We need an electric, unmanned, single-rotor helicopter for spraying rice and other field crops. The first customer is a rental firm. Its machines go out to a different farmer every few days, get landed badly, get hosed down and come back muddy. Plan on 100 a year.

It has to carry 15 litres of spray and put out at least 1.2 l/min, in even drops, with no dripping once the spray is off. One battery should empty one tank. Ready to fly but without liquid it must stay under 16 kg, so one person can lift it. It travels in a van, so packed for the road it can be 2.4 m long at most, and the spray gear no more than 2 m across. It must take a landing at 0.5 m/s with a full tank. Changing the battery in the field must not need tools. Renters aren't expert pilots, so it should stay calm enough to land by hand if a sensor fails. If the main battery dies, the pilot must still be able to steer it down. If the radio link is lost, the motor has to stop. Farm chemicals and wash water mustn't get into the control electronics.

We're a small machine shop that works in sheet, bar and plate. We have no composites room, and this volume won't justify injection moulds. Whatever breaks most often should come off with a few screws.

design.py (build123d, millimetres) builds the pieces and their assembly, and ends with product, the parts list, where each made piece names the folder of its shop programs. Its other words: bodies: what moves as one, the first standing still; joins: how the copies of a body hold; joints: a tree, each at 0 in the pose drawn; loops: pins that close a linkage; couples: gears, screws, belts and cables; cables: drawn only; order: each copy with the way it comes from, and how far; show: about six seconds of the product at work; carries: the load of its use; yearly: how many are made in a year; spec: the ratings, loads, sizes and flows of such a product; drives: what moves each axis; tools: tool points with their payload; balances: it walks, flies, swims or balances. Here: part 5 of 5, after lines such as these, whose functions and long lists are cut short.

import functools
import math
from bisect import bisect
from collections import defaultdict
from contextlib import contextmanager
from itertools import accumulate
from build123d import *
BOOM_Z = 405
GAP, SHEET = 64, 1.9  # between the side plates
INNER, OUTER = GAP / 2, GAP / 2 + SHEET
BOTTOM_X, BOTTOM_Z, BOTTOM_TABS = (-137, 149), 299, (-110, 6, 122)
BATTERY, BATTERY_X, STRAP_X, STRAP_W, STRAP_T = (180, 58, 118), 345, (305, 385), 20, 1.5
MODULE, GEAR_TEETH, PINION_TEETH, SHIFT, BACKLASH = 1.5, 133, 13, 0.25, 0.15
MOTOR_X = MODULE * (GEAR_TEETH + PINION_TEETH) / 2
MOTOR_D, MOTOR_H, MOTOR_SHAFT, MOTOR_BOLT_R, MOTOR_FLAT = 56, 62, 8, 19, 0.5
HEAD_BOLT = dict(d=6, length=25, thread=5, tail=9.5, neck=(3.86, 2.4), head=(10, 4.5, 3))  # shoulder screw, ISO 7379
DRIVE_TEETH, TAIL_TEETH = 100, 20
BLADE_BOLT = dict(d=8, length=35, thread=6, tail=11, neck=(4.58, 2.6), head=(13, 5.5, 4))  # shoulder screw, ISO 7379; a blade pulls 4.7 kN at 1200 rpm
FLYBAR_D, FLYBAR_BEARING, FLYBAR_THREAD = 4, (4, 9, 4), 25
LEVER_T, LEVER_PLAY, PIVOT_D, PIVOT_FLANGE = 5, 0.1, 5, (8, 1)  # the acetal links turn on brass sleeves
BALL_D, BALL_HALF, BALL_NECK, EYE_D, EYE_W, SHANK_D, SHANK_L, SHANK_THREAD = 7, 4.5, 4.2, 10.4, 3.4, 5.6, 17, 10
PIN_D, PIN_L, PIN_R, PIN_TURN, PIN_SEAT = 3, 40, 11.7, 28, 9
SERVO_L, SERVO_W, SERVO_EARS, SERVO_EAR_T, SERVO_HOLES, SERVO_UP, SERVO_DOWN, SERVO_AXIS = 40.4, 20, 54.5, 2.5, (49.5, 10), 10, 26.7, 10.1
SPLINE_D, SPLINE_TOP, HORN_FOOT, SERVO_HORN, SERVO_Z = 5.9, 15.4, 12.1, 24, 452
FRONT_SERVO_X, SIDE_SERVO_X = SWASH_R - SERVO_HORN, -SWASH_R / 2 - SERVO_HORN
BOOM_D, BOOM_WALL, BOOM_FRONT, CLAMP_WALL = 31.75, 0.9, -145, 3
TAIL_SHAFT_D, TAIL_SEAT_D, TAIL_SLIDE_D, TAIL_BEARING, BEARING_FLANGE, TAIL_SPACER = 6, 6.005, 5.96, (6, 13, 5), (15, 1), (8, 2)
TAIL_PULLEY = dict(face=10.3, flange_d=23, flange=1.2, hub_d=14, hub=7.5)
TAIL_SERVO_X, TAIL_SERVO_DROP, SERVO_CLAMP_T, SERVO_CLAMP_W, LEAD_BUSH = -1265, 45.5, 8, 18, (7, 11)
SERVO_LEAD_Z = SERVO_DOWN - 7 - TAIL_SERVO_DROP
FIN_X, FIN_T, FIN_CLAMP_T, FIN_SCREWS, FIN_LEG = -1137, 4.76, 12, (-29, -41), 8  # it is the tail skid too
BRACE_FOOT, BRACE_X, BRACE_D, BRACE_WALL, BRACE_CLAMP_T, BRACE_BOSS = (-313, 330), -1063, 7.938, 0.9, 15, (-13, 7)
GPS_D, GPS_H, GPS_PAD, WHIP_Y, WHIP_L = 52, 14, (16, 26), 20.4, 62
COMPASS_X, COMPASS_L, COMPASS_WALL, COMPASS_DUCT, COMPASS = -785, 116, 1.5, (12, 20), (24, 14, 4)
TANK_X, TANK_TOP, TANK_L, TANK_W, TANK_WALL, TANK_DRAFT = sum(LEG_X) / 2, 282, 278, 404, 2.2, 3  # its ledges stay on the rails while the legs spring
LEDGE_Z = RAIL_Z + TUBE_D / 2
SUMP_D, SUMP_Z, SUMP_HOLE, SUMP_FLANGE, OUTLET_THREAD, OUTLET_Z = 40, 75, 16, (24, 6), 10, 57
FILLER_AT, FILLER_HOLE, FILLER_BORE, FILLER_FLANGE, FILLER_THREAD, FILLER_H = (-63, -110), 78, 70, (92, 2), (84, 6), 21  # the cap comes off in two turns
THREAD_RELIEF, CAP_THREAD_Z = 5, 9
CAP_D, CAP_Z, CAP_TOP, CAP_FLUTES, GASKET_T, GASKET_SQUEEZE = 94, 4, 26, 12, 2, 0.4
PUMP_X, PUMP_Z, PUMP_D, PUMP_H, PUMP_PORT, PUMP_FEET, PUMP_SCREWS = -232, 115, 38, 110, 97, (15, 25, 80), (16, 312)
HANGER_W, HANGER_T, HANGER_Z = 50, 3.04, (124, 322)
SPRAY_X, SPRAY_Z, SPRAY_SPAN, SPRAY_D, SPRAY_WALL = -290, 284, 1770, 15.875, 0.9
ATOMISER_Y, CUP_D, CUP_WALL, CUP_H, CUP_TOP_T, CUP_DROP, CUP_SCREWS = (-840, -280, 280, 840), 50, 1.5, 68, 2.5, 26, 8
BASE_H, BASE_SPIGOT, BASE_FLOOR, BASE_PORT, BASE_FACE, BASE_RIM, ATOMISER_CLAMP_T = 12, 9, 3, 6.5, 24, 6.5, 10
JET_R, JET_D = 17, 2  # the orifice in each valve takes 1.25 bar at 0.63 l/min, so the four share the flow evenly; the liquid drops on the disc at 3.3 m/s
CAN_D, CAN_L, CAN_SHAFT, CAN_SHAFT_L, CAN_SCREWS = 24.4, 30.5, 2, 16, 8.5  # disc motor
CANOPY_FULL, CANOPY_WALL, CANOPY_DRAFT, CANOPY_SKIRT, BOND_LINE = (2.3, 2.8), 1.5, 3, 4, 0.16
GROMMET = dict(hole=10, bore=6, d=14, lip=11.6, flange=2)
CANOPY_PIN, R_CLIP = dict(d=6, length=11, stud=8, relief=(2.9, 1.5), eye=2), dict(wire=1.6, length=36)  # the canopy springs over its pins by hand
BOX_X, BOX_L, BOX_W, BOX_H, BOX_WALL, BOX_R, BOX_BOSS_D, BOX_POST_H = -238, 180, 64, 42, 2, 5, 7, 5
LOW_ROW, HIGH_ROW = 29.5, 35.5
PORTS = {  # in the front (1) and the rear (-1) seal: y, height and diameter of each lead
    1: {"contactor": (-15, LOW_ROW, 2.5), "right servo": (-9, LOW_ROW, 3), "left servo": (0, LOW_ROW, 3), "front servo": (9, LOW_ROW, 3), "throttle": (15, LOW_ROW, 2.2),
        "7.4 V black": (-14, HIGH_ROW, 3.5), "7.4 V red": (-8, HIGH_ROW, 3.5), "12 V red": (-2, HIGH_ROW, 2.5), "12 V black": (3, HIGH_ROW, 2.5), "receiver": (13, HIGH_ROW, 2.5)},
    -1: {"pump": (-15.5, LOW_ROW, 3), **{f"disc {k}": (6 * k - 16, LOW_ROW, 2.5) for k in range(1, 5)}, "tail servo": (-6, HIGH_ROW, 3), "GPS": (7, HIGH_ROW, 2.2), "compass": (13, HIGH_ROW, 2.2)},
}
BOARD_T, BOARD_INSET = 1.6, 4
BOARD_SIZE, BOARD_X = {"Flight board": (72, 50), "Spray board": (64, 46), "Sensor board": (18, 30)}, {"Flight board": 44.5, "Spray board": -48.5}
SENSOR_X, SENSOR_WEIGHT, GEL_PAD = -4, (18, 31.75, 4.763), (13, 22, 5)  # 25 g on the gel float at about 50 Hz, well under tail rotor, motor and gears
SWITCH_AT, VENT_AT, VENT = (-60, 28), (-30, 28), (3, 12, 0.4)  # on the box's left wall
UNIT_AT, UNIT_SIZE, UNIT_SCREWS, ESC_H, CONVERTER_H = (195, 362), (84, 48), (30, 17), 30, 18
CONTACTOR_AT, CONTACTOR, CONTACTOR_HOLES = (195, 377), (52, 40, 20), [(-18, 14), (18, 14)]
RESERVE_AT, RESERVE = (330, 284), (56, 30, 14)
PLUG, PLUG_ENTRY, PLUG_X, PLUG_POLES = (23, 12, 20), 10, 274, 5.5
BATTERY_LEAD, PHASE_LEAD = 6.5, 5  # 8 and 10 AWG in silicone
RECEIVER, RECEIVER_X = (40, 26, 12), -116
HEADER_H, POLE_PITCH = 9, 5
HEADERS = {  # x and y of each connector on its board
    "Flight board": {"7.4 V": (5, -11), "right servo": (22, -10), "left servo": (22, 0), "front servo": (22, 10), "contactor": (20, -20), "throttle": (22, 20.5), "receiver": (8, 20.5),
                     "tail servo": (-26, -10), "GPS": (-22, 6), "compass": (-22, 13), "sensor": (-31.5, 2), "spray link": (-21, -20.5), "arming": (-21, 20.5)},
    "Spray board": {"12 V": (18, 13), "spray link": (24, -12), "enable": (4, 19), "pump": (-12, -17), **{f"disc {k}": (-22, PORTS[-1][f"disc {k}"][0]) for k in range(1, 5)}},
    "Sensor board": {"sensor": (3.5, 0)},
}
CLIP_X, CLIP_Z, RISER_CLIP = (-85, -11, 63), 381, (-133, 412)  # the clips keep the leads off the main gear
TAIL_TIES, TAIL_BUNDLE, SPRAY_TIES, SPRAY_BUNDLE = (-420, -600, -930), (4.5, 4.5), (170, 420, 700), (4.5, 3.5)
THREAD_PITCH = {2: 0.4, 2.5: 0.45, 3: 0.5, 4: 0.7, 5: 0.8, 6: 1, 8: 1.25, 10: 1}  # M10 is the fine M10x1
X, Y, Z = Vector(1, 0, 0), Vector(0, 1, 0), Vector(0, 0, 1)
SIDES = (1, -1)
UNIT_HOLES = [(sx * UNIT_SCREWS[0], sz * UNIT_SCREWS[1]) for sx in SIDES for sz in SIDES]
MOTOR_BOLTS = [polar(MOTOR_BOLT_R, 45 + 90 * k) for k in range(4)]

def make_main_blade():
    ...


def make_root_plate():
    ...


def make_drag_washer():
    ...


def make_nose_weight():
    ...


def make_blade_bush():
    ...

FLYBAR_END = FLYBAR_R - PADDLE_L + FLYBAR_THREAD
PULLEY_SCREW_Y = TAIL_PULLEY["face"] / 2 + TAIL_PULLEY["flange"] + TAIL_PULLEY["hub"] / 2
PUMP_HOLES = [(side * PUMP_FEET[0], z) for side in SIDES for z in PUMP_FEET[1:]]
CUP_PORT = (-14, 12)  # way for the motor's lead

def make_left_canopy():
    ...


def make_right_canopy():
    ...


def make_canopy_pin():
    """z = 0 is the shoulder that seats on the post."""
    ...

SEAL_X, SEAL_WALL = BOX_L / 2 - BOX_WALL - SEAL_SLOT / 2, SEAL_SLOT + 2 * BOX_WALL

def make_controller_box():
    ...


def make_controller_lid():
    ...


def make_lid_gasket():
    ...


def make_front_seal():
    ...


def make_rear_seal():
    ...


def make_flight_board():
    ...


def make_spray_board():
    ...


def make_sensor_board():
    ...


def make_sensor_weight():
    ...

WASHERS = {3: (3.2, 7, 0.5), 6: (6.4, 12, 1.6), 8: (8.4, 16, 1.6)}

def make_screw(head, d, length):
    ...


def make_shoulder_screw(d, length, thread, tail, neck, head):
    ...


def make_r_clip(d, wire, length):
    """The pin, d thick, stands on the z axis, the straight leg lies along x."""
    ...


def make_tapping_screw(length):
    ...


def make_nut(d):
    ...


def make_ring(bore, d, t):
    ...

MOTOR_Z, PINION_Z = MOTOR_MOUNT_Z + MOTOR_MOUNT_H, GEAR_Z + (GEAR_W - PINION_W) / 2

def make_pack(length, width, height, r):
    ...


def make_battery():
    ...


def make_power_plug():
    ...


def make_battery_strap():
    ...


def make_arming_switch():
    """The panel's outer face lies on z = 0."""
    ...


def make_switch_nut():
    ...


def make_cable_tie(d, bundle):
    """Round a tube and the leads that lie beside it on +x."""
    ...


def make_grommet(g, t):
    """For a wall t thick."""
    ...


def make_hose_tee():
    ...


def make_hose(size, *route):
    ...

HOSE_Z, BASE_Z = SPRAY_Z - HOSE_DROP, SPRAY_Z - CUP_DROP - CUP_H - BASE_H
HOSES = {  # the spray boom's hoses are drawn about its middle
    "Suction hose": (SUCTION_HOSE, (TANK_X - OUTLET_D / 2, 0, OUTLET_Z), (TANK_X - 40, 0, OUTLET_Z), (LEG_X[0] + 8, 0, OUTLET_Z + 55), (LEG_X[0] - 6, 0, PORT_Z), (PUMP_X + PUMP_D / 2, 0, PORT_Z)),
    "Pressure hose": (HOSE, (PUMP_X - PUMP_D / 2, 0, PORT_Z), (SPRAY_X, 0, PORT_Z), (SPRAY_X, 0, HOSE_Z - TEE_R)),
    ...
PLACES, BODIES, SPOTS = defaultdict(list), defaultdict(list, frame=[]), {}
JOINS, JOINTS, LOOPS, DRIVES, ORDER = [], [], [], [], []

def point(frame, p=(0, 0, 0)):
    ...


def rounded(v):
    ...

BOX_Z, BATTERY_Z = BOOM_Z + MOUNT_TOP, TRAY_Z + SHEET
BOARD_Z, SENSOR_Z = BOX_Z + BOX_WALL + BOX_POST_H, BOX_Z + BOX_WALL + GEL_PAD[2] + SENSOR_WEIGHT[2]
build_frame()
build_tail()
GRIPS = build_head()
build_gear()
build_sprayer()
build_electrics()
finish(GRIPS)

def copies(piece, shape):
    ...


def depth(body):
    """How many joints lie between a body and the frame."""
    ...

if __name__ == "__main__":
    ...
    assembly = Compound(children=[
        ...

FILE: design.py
        *copies("Outer hose", make_hose(*HOSES["Outer hose"])),  # Outer hose
        *copies("Hose tee", make_hose_tee()),  # Hose tee
        *copies("Inner hose", make_hose(*HOSES["Inner hose"])),  # Inner hose
        *copies("Middle hose", make_hose(*HOSES["Middle hose"])),  # Middle hose
        *copies("Pressure hose", make_hose(*HOSES["Pressure hose"])),  # Pressure hose
        *copies("Controller box", make_controller_box()),  # Controller box
        *copies("Vent", make_ring(0, *VENT[1:])),  # Vent
        *copies("Flight board", make_flight_board()),  # Flight board
        *copies("Tapping screw", make_tapping_screw(6.5)),  # Tapping screw
        *copies("Spray board", make_spray_board()),  # Spray board
        *copies("Gel pad", make_pack(*GEL_PAD, 0.5)),  # Gel pad
        *copies("Sensor weight", make_sensor_weight()),  # Sensor weight
        *copies("Sensor board", make_sensor_board()),  # Sensor board
        *copies("Front seal", make_front_seal()),  # Front seal
        *copies("Rear seal", make_rear_seal()),  # Rear seal
        *copies("Arming switch", make_arming_switch()),  # Arming switch
        *copies("Switch nut", make_switch_nut()),  # Switch nut
        *copies("Lid gasket", make_lid_gasket()),  # Lid gasket
        *copies("Controller lid", make_controller_lid()),  # Controller lid
        *copies("Lid screw", make_tapping_screw(9.5)),  # Lid screw
        *copies("Battery", make_battery()),  # Battery
        *copies("Battery strap", make_battery_strap()),  # Battery strap
        *copies("Power plug", make_power_plug()),  # Power plug
        *copies("Tail tie", make_cable_tie(BOOM_D, TAIL_BUNDLE)),  # Tail tie
        *copies("Spray tie", make_cable_tie(SPRAY_D, SPRAY_BUNDLE)),  # Spray tie
        *copies("Main blade", make_main_blade()),  # Main blade
        *copies("Blade bush", make_blade_bush()),  # Blade bush
        *copies("Nose weight", make_nose_weight()),  # Nose weight
        *copies("Root plate", make_root_plate()),  # Root plate
        *copies("Button screw M4x22", make_screw("Button", 4, 22)),  # Button screw M4x22
        *copies("Drag washer", make_drag_washer()),  # Drag washer
        *copies("Blade bolt", make_shoulder_screw(**BLADE_BOLT)),  # Blade bolt
        *copies("Washer M8", make_ring(*WASHERS[8])),  # Washer M8
        *copies("Washer M6", make_ring(*WASHERS[6])),  # Washer M6
        *copies("Lock nut M6", make_nut(6)),  # Lock nut M6
        *copies("Left canopy", make_left_canopy()),  # Left canopy
        *copies("Right canopy", make_right_canopy()),  # Right canopy
        *copies("Grommet", make_grommet(GROMMET, CANOPY_WALL)),  # Grommet
        *copies("Canopy pin", make_canopy_pin()),  # Canopy pin
        *copies("R-clip", make_r_clip(CANOPY_PIN["d"], **R_CLIP)),  # R-clip
    ])

BLUE, BLACK, GREY = "#3b4fae anodised", "black anodised", "#7d7b82 paint"
AL = "aluminium 6061-T6"
MADE = {
    (AL, BLUE): ["Side plate", "Bearing block", "Bulkhead", "Leg block", "Motor mount", "Idler bridge", "Swash guide", "Boom mount", "Gear hub", "Hub", "Head button", "Grip", "Pitch arm", "Seesaw", "Flybar cage", "Mixer",
                 "Washout base", "Washout arm", "Upper swash ring", "Lower swash ring", "Tail case", "Tail grip", "Tail yoke", "Slider ring", "Bellcrank", "Brace clamp"],
    (AL, BLACK): ["Bottom plate", "Battery tray", "Mast collar", "Tail boom", "Servo clamp", "Fin clamp", "Brace", "Brace end", "Boom socket", "Spray boom", "Atomiser clamp"],
    (AL, "aluminium"): ["Frame spacer", "Front post", "Rear post", "Canopy pin", "Nut plate", "Drive pulley", "Link post", "Tail spacer", "Brace spacer", "Pump hanger", "Spray hanger"],
    ("aluminium 7075-T6", GREY): ["Leg"],
    ("aluminium 7075-T6", BLACK): ["Fin", "Root plate", "Tail root plate"],
    (AL, "white paint"): ["Skid", "Tank rail"],
    ("alloy steel 42CrMo4", "nickel"): ["Mast", "Clutch sleeve", "Spindle", "Tail shaft", "Tail hub", "Flybar", "Leg pin"],
    ("case-hardening steel 16MnCr5", "blackened steel"): ["Pinion"],
    ("brass C360", "brass"): ["Spindle spacer", "Blade bush", "Nose weight", "Paddle weight", "Sensor weight", "Mixer spacer", "Teeter spacer", "Pivot sleeve", "Guide sleeve", "Slider sleeve"],
    ("acetal (POM)", "black plastic"): ["Main gear", "Radius link", "Drag washer", "Skid saddle", "Atomiser cup", "Atomiser base"],
    ("acetal (POM)", "white plastic"): ["Rail block", "Guide roller"],
    ("acetal (POM)", "#8fc7ae plastic"): ["Atomiser disc"],
    ("cherry", "#e4e7e2 paint"): ["Main blade"],
    ("cherry", "black paint"): ["Tail blade"],
    ("ASA", "#d62a30 paint"): ["Left canopy", "Right canopy"],
    ("ASA", "#d5d7d0 plastic"): ["Controller box", "Controller lid", "Paddle"],
    ("ASA", "white plastic"): ["Compass sleeve"],
    ("HDPE", "#dedcc4 plastic"): ["Tank", "Filler neck"],
    ("HDPE", "#e6dc5a plastic"): ["Tank cap"],
    ("HDPE", "black plastic"): ["Sump fitting"],
    ("rubber FKM", "black rubber"): ["Cap gasket"],
    ("rubber EPDM", "black rubber"): ["Front seal", "Rear seal"],
    ("foam", "black rubber"): ["Lid gasket"],
    ("FR4", "green"): ["Flight board", "Spray board", "Sensor board"],
}


def thread(d, start, end, male=False, pitch=None):
    return {"male": male, "d": d, "pitch": pitch or THREAD_PITCH[d], "from": rounded(start), "to": rounded(end)}


def bought(name, material, finish, grams=None, **words):
    return {"bought": name, "material": material, "finish": finish, **({"grams": grams} if grams else {}), **words}


def standard(name):
    """The entry of a screw, nut, washer, rod or bearing, from the piece's name."""
    size = name.split()[-1]
    for start, norm in (("Cap", "ISO4762"), ("Button", "ISO7380"), ("Set", "ISO4026"), ("Lock nut", "ISO10511"), ("Washer", "ISO7089"), ("Link rod", "ROD")):
        if name.startswith(start):
            return {"bought": f"{norm} {size}"}
    return {"bought": f"BEARING {name.split()[1]}"}


PIECES = {name: {"folder": name.lower().replace(" ", "_"), "material": material, "finish": finish} for (material, finish), names in MADE.items() for name in names}
PIECES["Filler neck"]["threads"] = [thread(FILLER_THREAD[0], (0, 0, FILLER_H), (0, 0, FILLER_FLANGE[1] + THREAD_RELIEF), True, FILLER_THREAD[1])]
PIECES["Tank cap"]["threads"] = [thread(FILLER_THREAD[0], (0, 0, CAP_THREAD_Z), (0, 0, FILLER_H + GASKET_T - GASKET_SQUEEZE - THREAD_RELIEF), False, FILLER_THREAD[1])]
PIECES["Flybar"]["threads"] = [thread(FLYBAR_D, (0, 0, side * FLYBAR_END), (0, 0, side * (FLYBAR_END - FLYBAR_THREAD - 8)), True) for side in SIDES]
PIECES["Canopy pin"]["threads"] = [thread(4, (0, 0, -CANOPY_PIN["stud"]), (0, 0, -CANOPY_PIN["relief"][1]), True)]
MOTOR, BALL_LINK, SWIVEL = "brushless outrunner motor 4535, 330 KV, 44.4 V, 4 kW", "ball link M3, nylon socket with 7 mm steel ball", "spherical plain bearing 3 x 10, wide ball"
UNIT_THREADS = [thread(3, (x, y, 0), (x, y, 8)) for x, y in UNIT_HOLES]
for kind, name in (("Cyclic", "digital servo, standard case, 7.4 V, 3.2 N m, 4 A"), ("Tail", "digital tail servo, standard case, 7.4 V, 1.4 N m, 3 A")):
    PIECES[f"{kind} servo case"] = bought(name, "PA6-GF30", "black plastic", 64)
    PIECES[f"{kind} servo output"] = bought(name, "steel", "steel", 1.5, threads=[thread(3, (0, 0, SPLINE_TOP), (0, 0, SPLINE_TOP - 6))])
for kind, name, grams in (("Grip", "needle thrust bearing AX 4 10 22 with plate CP 2 10 22, 10 x 22 x 6", 5.5), ("Tail", "thrust ball bearing F5-10M, 5 x 10 x 4", 0.6)):
    PIECES.update({f"{kind} thrust {part}": bought(name, "bearing steel", "steel", grams) for part in ("cage", "washer")})
for size, name in (("6806", "ball bearing 6806-2RS, 30 x 42 x 7"), ("F686", "flanged ball bearing F686-2RS, 6 x 13 x 5"), ("MR105", "ball bearing MR105-2Z, 5 x 10 x 4"),
                   ("MF83", "flanged ball bearing MF83-2Z, 3 x 8 x 3"), ("6801", "full-complement ball bearing 6801-2RS MAX, 12 x 21 x 5"), ("6900", "full-complement ball bearing 6900-2RS MAX, 10 x 22 x 6")):
    PIECES.update({f"Bearing {size} {ring} ring": bought(name, "bearing steel", "steel") for ring in ("inner", "outer")})
PIECES.update({name: bought(f"polyurethane hose {size[0]} x {size[1]}", "TPU", "#e3e6da plastic", flexible=True, tube=size[1]) for name, (size, *_) in HOSES.items()})
PIECES.update({
    "Motor stator": bought(MOTOR, "aluminium", BLACK, 370, threads=[thread(4, (x, y, 0), (x, y, 8)) for x, y in MOTOR_BOLTS]),
    "Motor rotor": bought(MOTOR, "steel", "black paint", 250),
    **{f"Clutch {ring} ring": bought("one-way sprag bearing CSK20, 20 x 47 x 14, 50 N m", "bearing steel", "steel", grams) for ring, grams in (("inner", 30), ("outer", 70))},
    "Tail belt": bought("timing belt HTD 3M, 9 wide, endless, 2934 long", "rubber", "black rubber", 58, flexible=True),
    "Tail pulley": bought("flanged pulley HTD 3M, 20 teeth, bore 6", "aluminium", "aluminium", 11, threads=[thread(3, (TAIL_SHAFT_D / 2, 0, PULLEY_SCREW_Y), (TAIL_PULLEY["hub_d"] / 2, 0, PULLEY_SCREW_Y))]),
    "Idler sleeve": bought("smooth belt idler 16 x 10 with ball bearings", "steel", "steel", 3),
    "Idler wheel": bought("smooth belt idler 16 x 10 with ball bearings", "aluminium", "aluminium", 7),
    "Servo horn": bought("servo horn 25 teeth, 24 mm", "aluminium", BLUE, 3, threads=[thread(3, (SERVO_HORN, 0, HORN_FOOT), (SERVO_HORN, 0, HORN_FOOT + LEVER_T))]),
    "Ball link socket": bought(BALL_LINK, "PA6", "black plastic", threads=[thread(3, (SHANK_L, 0, 0), (SHANK_L - SHANK_THREAD, 0, 0))]),
    "Ball link ball": bought(BALL_LINK, "steel", "steel"),
    "Swivel race": bought(SWIVEL, "brass", "brass"),
    "Swivel ball": bought(SWIVEL, "steel", "steel"),
    "Swash race": bought("spherical plain bearing GE15C, 15 x 26 x 12", "bearing steel", "steel"),
    "Swash ball": bought("spherical plain bearing GE15C, 15 x 26 x 12", "bearing steel", "steel"),
    "Guide pin": {"bought": f"ISO2338 {PIN_D}x{PIN_L}"},
    "Damper": bought("rubber bush 12 x 19.4 x 10, 90 Shore A", "rubber NBR", "black rubber"),
    "Washout bush": bought("wrapped composite bush 15 x 17 x 15", "mild steel strip with sintered bronze and PTFE lining", "tin-plated steel", 5.65),
    "Mast circlip": bought("shaft circlip DIN 471 15 x 1, groove 14.3 x 1.1", "spring steel", "blackened spring steel", 0.7, flexible=True),
    **{name: bought(f"shoulder screw {s['d']} x {s['length']}, M{s['thread']}, ISO 7379, 12.9", "alloy steel 12.9", "blackened steel",
                    threads=[thread(s["thread"], (0, 0, -s["length"] - s["neck"][1]), (0, 0, -s["length"] - s["tail"]), True)]) for name, s in (("Head bolt", HEAD_BOLT), ("Blade bolt", BLADE_BOLT))},
    **{f"Shim {size}": bought(f"shim ring DIN 988 {size}", "steel", "steel") for size in ("3x6x0.5", "3x6x0.2")},
    "Tapping screw": {"bought": "TAPPING 2.9x6.5"},
    "Lid screw": {"bought": "TAPPING 2.9x9.5"},
    "Skid plug": bought("ribbed end plug for tube 12.7 x 1.2", "TPE", "white plastic"),
    "Boom plug": bought("ribbed end plug for tube 15.9 x 0.9", "TPE", "black plastic"),
    "Lead bush": bought("cable bush 7 x 11 x 8", "rubber", "black rubber"),
    **{f"Shim {size}": bought(f"precision shim {size}x0.5", "steel", "steel") for size in ("4x7", "5x7", "10x16")},
    "Retaining washer": bought("hardened washer DIN 6340 M6, 6.4 x 17 x 3", "steel", "steel"),
    "Grommet": bought("canopy grommet 6 x 10 x 14", "rubber", "black rubber"),
    "R-clip": bought("R-clip 1.6 mm, for 6 to 8 mm pin, DIN11024, zinc-plated", "spring steel", "zinc steel", flexible=True),
    "Leg clip": bought("R-clip 1 mm, for 4 mm pin, zinc-plated", "spring steel", "zinc steel", flexible=True),
    "Vent": bought("self-adhesive membrane vent on a polyester carrier, 12 mm, IP67", "PET", "white plastic"),
    "Gel pad": bought("self-adhesive damping gel pad 13 x 22 x 5", "silicone", "#7fa6c9 rubber"),
    "Tank strap": bought("polyester lashing strap 20 x 1200 with cam buckle, 1.2 kN", "fabric", "white", 24, flexible=True),
    "Cable clip": bought("self-adhesive cable clip 11 x 7", "PA6", "black plastic"),
    "Tank pad": bought("self-adhesive EPDM sponge pad 40 x 50 x 24", "foam", "black rubber"),
    "Speed controller": bought("brushless speed controller with governor, 44.4 V, 160 A", "aluminium", BLACK, 230, threads=UNIT_THREADS),
    "Converter": bought("step-down converter, 44.4 V to 7.4 V 20 A and 12 V 10 A, with changeover to a reserve battery", "aluminium", "aluminium", 110, threads=UNIT_THREADS),
    "Contactor": bought("solid-state contactor 60 V 200 A, normally open, with pre-charge, voltage and current sensor and a 10 A fused outlet", "aluminium", BLACK, 85,
                        threads=[thread(3, (x, y, 0), (x, y, 8)) for x, y in CONTACTOR_HOLES]),
    "Reserve battery": bought("lithium polymer pack 2S, 7.4 V, 0.85 Ah, 30 C, with protection, thermistor and XT30 plug", "lithium polymer", "#2b2f38 plastic", 46),
    "Battery": bought("lithium polymer pack 12S, 44.4 V, 10 Ah, 25 C, with protection and thermistor", "lithium polymer", "#2b2f38 plastic", 2750),
    "Battery strap": bought("hook-and-loop strap 20 x 400", "fabric", "black", 8, flexible=True),
    "Receiver": bought("2.4 GHz diversity receiver with failsafe, two-way CRSF serial link at 3.3 V, supply 7.4 V 0.1 A", "ABS", "black plastic", 16),
    "GPS antenna": bought("satellite receiver with antenna, 52 mm, 3.3 V", "ABS", "white plastic", 30, threads=[thread(4, (0, 0, 0), (0, 0, -7), True)]),
    "Radio antenna": bought("2.4 GHz whip antenna, M3 stud", "TPE", "black plastic", 3, threads=[thread(3, (0, 0, 0), (0, 0, -5), True)]),
    "Compass": bought("potted compass module, 3.3 V", "ABS", "black plastic", 4),
    "Arming switch": bought("two-pole toggle switch 30 V 3 A, IP67, with panel seal", "steel", "chrome", 6, threads=[thread(6, (0, 0, 5), (0, 0, -BOX_WALL), True, 0.75)]),
    "Switch nut": bought("panel nut M6x0.75", "brass", "chrome", threads=[thread(6, (0, 0, 0), (0, 0, 2), False, 0.75)]),
    "Power plug": bought("anti-spark plug, two poles, 44.4 V 150 A", "PA6", "#e6c52a plastic", 14),
    **{name: bought("cable tie 3.6 x 200", "PA6", "black plastic", flexible=True) for name in ("Tail tie", "Spray tie")},
    "Pump": bought("diaphragm pump with strainer, 12 V 48 W, 2.5 l/min at 3 bar", "PP", "black plastic", 330, threads=[thread(3, (x, INNER - HANGER_T, z), (x, INNER - HANGER_T - 8, z)) for x, z in PUMP_HOLES]),
    "Outlet elbow": bought("swivel hose elbow M10x1 with captive FKM seal, 6 mm tail", "PP", "#4a2f22 plastic", threads=[thread(OUTLET_THREAD, (0, 0, 0), (0, 0, -7), True)]),
    "Anti-drip valve": bought("anti-drip check valve 0.7 bar with 1.1 mm orifice, swivel M5 stud with captive FKM seal, 4 mm tail", "PP", "#b9bcb6 plastic", threads=[thread(5, (0, 0, 0), (0, 0, -5), True)]),

    "Hose tee": bought("hose tee 4 mm", "PP", "#b9bcb6 plastic"),
    "Disc motor": bought("DC motor, size 370, 12 V 12 W, 8 mN m at 9000 rpm", "steel", "steel", 51, threads=[thread(2.5, (side * CAN_SCREWS, 0, 0), (side * CAN_SCREWS, 0, 4)) for side in SIDES]),
    "Disc motor shaft": bought("DC motor, size 370, 12 V 12 W, 8 mN m at 9000 rpm", "steel", "steel"),
})
PIECES.update({name: standard(name) for name in PLACES if name not in PIECES})


def cable(d, colour, *corners):
    """A lead on the frame through its corners, each bent at three and a half diameters."""
    points = [Vector(c) for c in corners]
    through = [(points[0], points[1] - points[0])]
    for a, b, c in zip(points, points[1:], points[2:]):
        run = 3.5 * d * math.tan(math.radians((b - a).get_angle(c - b)) / 2)
        through += [(b - (b - a).normalized() * run, b - a), (b + (c - b).normalized() * run, c - b)]
    through.append((points[-1], points[-1] - points[-2]))
    return {"d": d, "finish": f"{colour} rubber", "through": [["frame", rounded(p), rounded(v.normalized())] for p, v in through]}


def header(board, name, z, pole=(0, 0)):
    """The last corners of a lead that comes along at the height z and drops on its connector."""
    x, y, _ = Vector(HEADERS[board][name]) + Vector(pole)
    x0, top = (BOARD_X[board], BOARD_Z + HEADER_H) if board in BOARD_X else (SENSOR_X, SENSOR_Z + HEADER_H / 2)
    return [(BOX_X + x0 + x, y, z), (BOX_X + x0 + x, y, top + BOARD_T)]


def port(end, name, out):
    """On the line through a lead's hole in the front (1) or rear (-1) seal, so far outside the box."""
    y, z, _ = PORTS[end][name]
    return Vector(BOX_X + end * (BOX_L / 2 + out), y, BOX_Z + z)


def into_box(end, name, colour, corners, out, *inner):
    """A lead along its corners, through its hole in a seal, and on to its connector on the flight board."""
    inside_box = port(end, name, -SEAL_WALL - 2)
    return cable(PORTS[end][name][2], colour, *corners, port(end, name, out), inside_box, *(inner or header("Flight board", name, inside_box.Z)))


def riser(name, colour, corners, out, *inner):
    """A lead that comes along the outside of a plate, rises at a distance from the box, and turns in over the plate's edge."""
    turn, (_, y, z) = port(1, name, out), corners[-1]
    return into_box(1, name, colour, [*corners, (turn.X, y, z), (turn.X, y, turn.Z)], out, *inner)


def wiring():
    plug_z, unit_x, unit_z, flight_board, spray_board = BATTERY_Z + BATTERY[2] + PLUG[2], UNIT_AT[0] - UNIT_SIZE[0] / 2, UNIT_AT[1] + UNIT_SIZE[1] / 2, *BOARD_X
    esc_y, converter_y, receiver_z, leads = OUTER + ESC_H / 3, -OUTER - CONVERTER_H / 2, BOTTOM_Z + SHEET + RECEIVER[2], []
    (relay_x, relay_z), relay_y, relay_top = CONTACTOR_AT, CONTACTOR[2] / 2 - INNER, CONTACTOR_AT[1] + CONTACTOR[1] / 2
    thin_y, thick_y, low_z, high_z = -OUTER - 3.5, -OUTER - 6.6, BOX_Z + LOW_ROW, BOX_Z + HIGH_ROW
    for side, colour in zip(SIDES, ("red", "black")):
        x, z, inlet, outlet = PLUG_X + side * PLUG_POLES, plug_z + 32 + side * 5, relay_x - 13 - side * 5, relay_x + 13 - side * 5
        leads.append(cable(BATTERY_LEAD, colour, (x, 0, plug_z - PLUG[2] - PLUG_ENTRY), (x, 0, z), (inlet, relay_y, z), (inlet, relay_y, relay_top)))
        leads.append(cable(BATTERY_LEAD, colour, (outlet, relay_y, relay_top), (outlet, relay_y, 428), (outlet, esc_y, 428), (outlet, esc_y, unit_z)))
        x, z = 233 - side * 2, relay_z + 10 + side * 2
        leads.append(cable(2.5, colour, (relay_x + CONTACTOR[0] / 2, relay_y, z), (x, relay_y, z), (x, relay_y, 414), (x - 2, converter_y, 414), (x - 2, converter_y, unit_z)))
        x, z = 264 + side * 2, UNIT_AT[1] + side * 2
        leads.append(cable(2.5, colour, (RESERVE_AT[0] - RESERVE[0] / 2, converter_y, RESERVE_AT[1] + side * 2), (x, converter_y, RESERVE_AT[1] + side * 2), (x, converter_y, z), (unit_x + UNIT_SIZE[0], converter_y, z)))
        leads.append(riser(f"7.4 V {colour}", colour, [(unit_x, thick_y, CLIP_Z + side * 2)], 14 + side * 2, *header(flight_board, "7.4 V", high_z, (0, side * POLE_PITCH / 2))))
        y = PORTS[1][f"12 V {colour}"][0]
        dip = [(BOX_X + 56, y, high_z), (BOX_X + 36, y, low_z), (BOX_X - 4 - side * 4, y, low_z)]
        leads.append(riser(f"12 V {colour}", colour, [(unit_x, thin_y, CLIP_Z - 1.5 - side * 1.5)], 21 - side * 1.5, *dip, *header(spray_board, "12 V", low_z, (-side * POLE_PITCH / 2, 0))))
    for k, colour in enumerate(("red", "black", "blue")):
        x, y = 172 + 8 * k, 6 - 6 * k
        leads.append(cable(PHASE_LEAD, colour, (MOTOR_X + MOTOR_D / 2 - 0.5, y, MOTOR_Z + 5), (x, y, MOTOR_Z + 5), (x, y, 428), (x, esc_y, 428), (x, esc_y, unit_z)))
    through_window = [(relay_x - CONTACTOR[0] / 2, relay_y, 393), (160, relay_y, 393), (146, relay_y, 400), (132, relay_y, 400), (120, thin_y - 2, 400), (104, thin_y, 400), (88, thin_y, CLIP_Z + 3)]
    leads.append(riser("contactor", "black", through_window, 26))
    clip_y, clip_out = OUTER + 5, RISER_CLIP[0] - BOX_X - BOX_L / 2
    leads.append(riser("throttle", "black", [(unit_x, clip_y, CLIP_Z)], clip_out + 2.5))
    x = RISER_CLIP[0] - 1
    leads.append(into_box(1, "receiver", "black", [(x + 4, 0, receiver_z), (x + 4, 0, 334), (x, clip_y, 334), (x, clip_y, high_z)], clip_out - 1))
    leads.append(into_box(1, "front servo", "black", [(FRONT_SERVO_X - SERVO_W / 2, 53, 426), (-98, 53, 426), (-124, 42, low_z)], 24))
    for side, name in zip(SIDES, ("left servo", "right servo")):
        corners = [(SIDE_SERVO_X - SERVO_W / 2, side * 13, SERVO_Z - 8), (-80, side * 13, SERVO_Z - 8), (-96, side * 17, 442), (-116, side * 17, 442)]
        leads.append(into_box(1, name, "black", corners, 7))
    for name, board, z in (("spray link", spray_board, low_z - 4), ("sensor", "Sensor board", low_z - 3.5)):
        leads.append(cable(1.6, "black", *header(flight_board, name, z)[::-1], *header(board, name, z)))
    x, z = BOX_X + SWITCH_AT[0] + 6.5, BOX_Z + SWITCH_AT[1]
    leads.append(cable(1.6, "red", (x, 26, z), (x + 14, 26, z), (x + 34, 20, z), *header(flight_board, "arming", z)))
    leads.append(cable(1.6, "red", (x, 20, z), *header(spray_board, "enable", z)))

    side_y, rear = BOOM_D / 2 + TAIL_BUNDLE[0], BOX_X - BOX_L / 2  # the leads to the tail lie on the boom's left side
    servo_x, servo_z = TAIL_SERVO_X + SERVO_AXIS, BOOM_Z + SERVO_LEAD_Z
    starts = {"tail servo": [(servo_x, 0, servo_z), (servo_x + 30, 0, servo_z), (servo_x + 60, 24, BOOM_Z - 10), (FIN_X - 24, 18, BOOM_Z + 15), (BRACE_X + 16, 18, BOOM_Z + 15)],
              "GPS": [(BRACE_X + 14, 10, BOOM_Z + GPS_PAD[1]), (BRACE_X + 14, 10, BOOM_Z + 18), (BRACE_X + 32, 14, BOOM_Z + 16)]}
    for name, dy, dz in (("tail servo", -1, 0), ("GPS", -1.5, 2.8), ("compass", 2, 1.5)):
        start = [*starts[name], (BRACE_X + 60, side_y + dy, BOOM_Z + dz)] if name in starts else [(COMPASS_X + (COMPASS_L + COMPASS[0]) / 2, side_y + 7, BOOM_Z + dz), (COMPASS_X + COMPASS_L + 10, side_y + 7, BOOM_Z + dz), (COMPASS_X + COMPASS_L + 40, side_y + dy, BOOM_Z + dz)]
        leads.append(into_box(-1, name, "black", [*start, (rear - 86, side_y + dy, BOOM_Z + dz), (rear - 62, side_y + dy, BOOM_Z + 22 + 2 * dz)], 36))
    for side, dy in zip(SIDES, (1.5, -1.5)):
        whip_z = BOOM_Z + BRACE_BOSS[0] - 6
        start = [(BRACE_X + 3, side * WHIP_Y, whip_z), (BRACE_X + 20, side * WHIP_Y, whip_z), (BRACE_X + 50, WHIP_Y + dy, whip_z), (BRACE_X + 90, side_y + dy, BOOM_Z - 2.5)]
        leads.append(cable(1.5, "black", *start, (rear - 60, side_y + dy, BOOM_Z - 2.5), (rear - 20, side_y + dy, 352), (RECEIVER_X - 4, 7 + 2 * dy, 342), (RECEIVER_X - 4, 7 + 2 * dy, receiver_z)))

    def down(name, k):
        """From a connector of the spray board, round the boom and forward between the side plates."""
        turn = port(-1, name, 14 + 4 * k)
        return [*header(spray_board, name, low_z)[::-1], *[port(-1, name, -SEAL_WALL - 2)] * (k == 0), turn, (turn.X, -22, BOOM_Z + 20), (turn.X, -22, 358 - 3 * k)]

    leads.append(cable(3, "black", *down("pump", 0), (-262, -12, 358), (-262, -12, PUMP_Z + 45), (PUMP_X - 14, -10, PUMP_Z + 45)))
    lane = SPRAY_D / 2 + SPRAY_BUNDLE[0]
    for k, y in enumerate(ATOMISER_Y, 1):
        side, dz = math.copysign(1, y), math.copysign(1.5, abs(y) - ATOMISER_Y[2] - 1)
        x, z = SPRAY_X + 16, SPRAY_Z + 7 + dz
        mouth, can_z = Vector(SPRAY_X - side * CUP_PORT[0], y - side * CUP_PORT[1]), BASE_Z + BASE_FLOOR + CAN_L
        cross = [(x, -112, z), (SPRAY_X, -126, SPRAY_Z + 14 + dz), (SPRAY_X - 16 - dz, -142, SPRAY_Z + 4 + dz)] if side < 0 else [(x, 112, z)]
        leads.append(cable(2.5, "black", *down(f"disc {k}", k), (x, 3 * k - 7.5, 358 - 3 * k), (x, 3 * k - 7.5, z), *cross, (SPRAY_X + side * lane, side * 160, SPRAY_Z + dz), (mouth.X, mouth.Y, SPRAY_Z + dz),
                           mouth + Z * (can_z + 30), (SPRAY_X + side * 6, y - side * 5, can_z + 10), (SPRAY_X + side * 6, y - side * 5, can_z)))
    return leads


def flight(turn, collective, ahead, bank, tail, teeter=0):
    servos = {"front servo": ahead - collective, "left servo": ahead / 2 + collective - bank, "right servo": -collective - ahead / 2 - bank, "tail servo": tail}  # the swashplate sinks for more pitch
    return {"move": {"rotor": turn, **servos, "teeter": teeter, **{f"disc {k}": 2 * turn for k in range(1, 5)}}, "seconds": 1.2, "steady": True}


product = {
    "name": "Agricultural spraying unmanned helicopter",
    "yearly": 100,
    "pieces": PIECES,
    "bodies": dict(BODIES),
    "joins": JOINS,
    "joints": sorted(JOINTS, key=lambda j: depth(j["name"])),
    "loops": LOOPS,
    "couples": [
        {"follows": "motor", "drive": "rotor", "ratio": -GEAR_TEETH / PINION_TEETH, "between": ["Pinion-1", "Main gear-1"]},
        {"follows": "tail rotor", "drive": "rotor", "ratio": DRIVE_TEETH / TAIL_TEETH, "between": ["Tail pulley-1", "Drive pulley-1"], "belt": "Tail belt-1"},  # with a quarter twist
        *[{"follows": name, "drive": "rotor", "between": [f"Idler wheel-{k}", "Drive pulley-1"], "belt": "Tail belt-1", "crossed": True} for k, name in enumerate(("left idler", "right idler"), 1)],
    ],
    "drives": DRIVES,
    "tools": [{"on": "Tank-1", "at": [TANK_X, 0, LEDGE_Z], "payload_kg": 15}],
    "balances": True,
    "carries": [{"on": ["Tank-1"], "newtons": 150}],
    # 44.4 V, 90 A (150 A peak): battery, power plug (the isolator), contactor, speed controller, and three phase leads to the motor, on 8 and 10 AWG. Ahead of its switch, the contactor's 10 A fused outlet feeds the converter.
    # 7.4 V, 20 A: converter to flight board on two leads of 2.5 mm2; if the main pack fails, the reserve battery takes this rail over, so that the pilot can glide down.
    # From the flight board, on latching plugs: a three-core lead to each servo (4 A at stall), the receiver's serial link, the speed controller's throttle, and 3.3 V to GPS, compass and sensor board; two coaxial leads from the receiver to the antennas.
    # 12 V, 10 A: converter to spray board on two leads of 1 mm2, fused. One switch there feeds the pump (4 A), one, pulsed for 6000 rpm, the four disc motors (1 A each), each through a two-core lead; the flight board works both through the spray link.
    # The contactor's lead brings the pack's voltage and current to the flight board, which counts the charge, warns the pilot by telemetry, and stops the spray at 30%.
    # The same lead holds the contactor shut, through one pole of the arming switch: that switch, the pilot's cut switch, a lost radio link or a dead controller each open it.
    # Once armed, the flight board still keeps the contactor open until the pilot starts the motor by radio, from outside the disc. The other pole enables the spray board's gate driver.
    # There is no brake and no encoder: the speed controller governs from commutation.
    "cables": wiring(),
    "order": ORDER,
    "show": [flight(120, -27, 0, 0, -22), flight(270, 27, 0, 0, 22), flight(420, 6, -20, 0, 8, 6), flight(570, 6, 0, 17, -8, -6), flight(720, 0, 0, 0, 0)],
    "spec": {
        "grams": 12600,
        "volts": 44.4,
        "watts": 4000,
        "flows": [{"of": "water", "bar": 3, "in": [TANK_X, 0, SUMP_Z + 8], "out": rounded(point(SPOTS["Atomiser base-2"], (0, JET_R, 1))), "bore": JET_D}],
    },
}
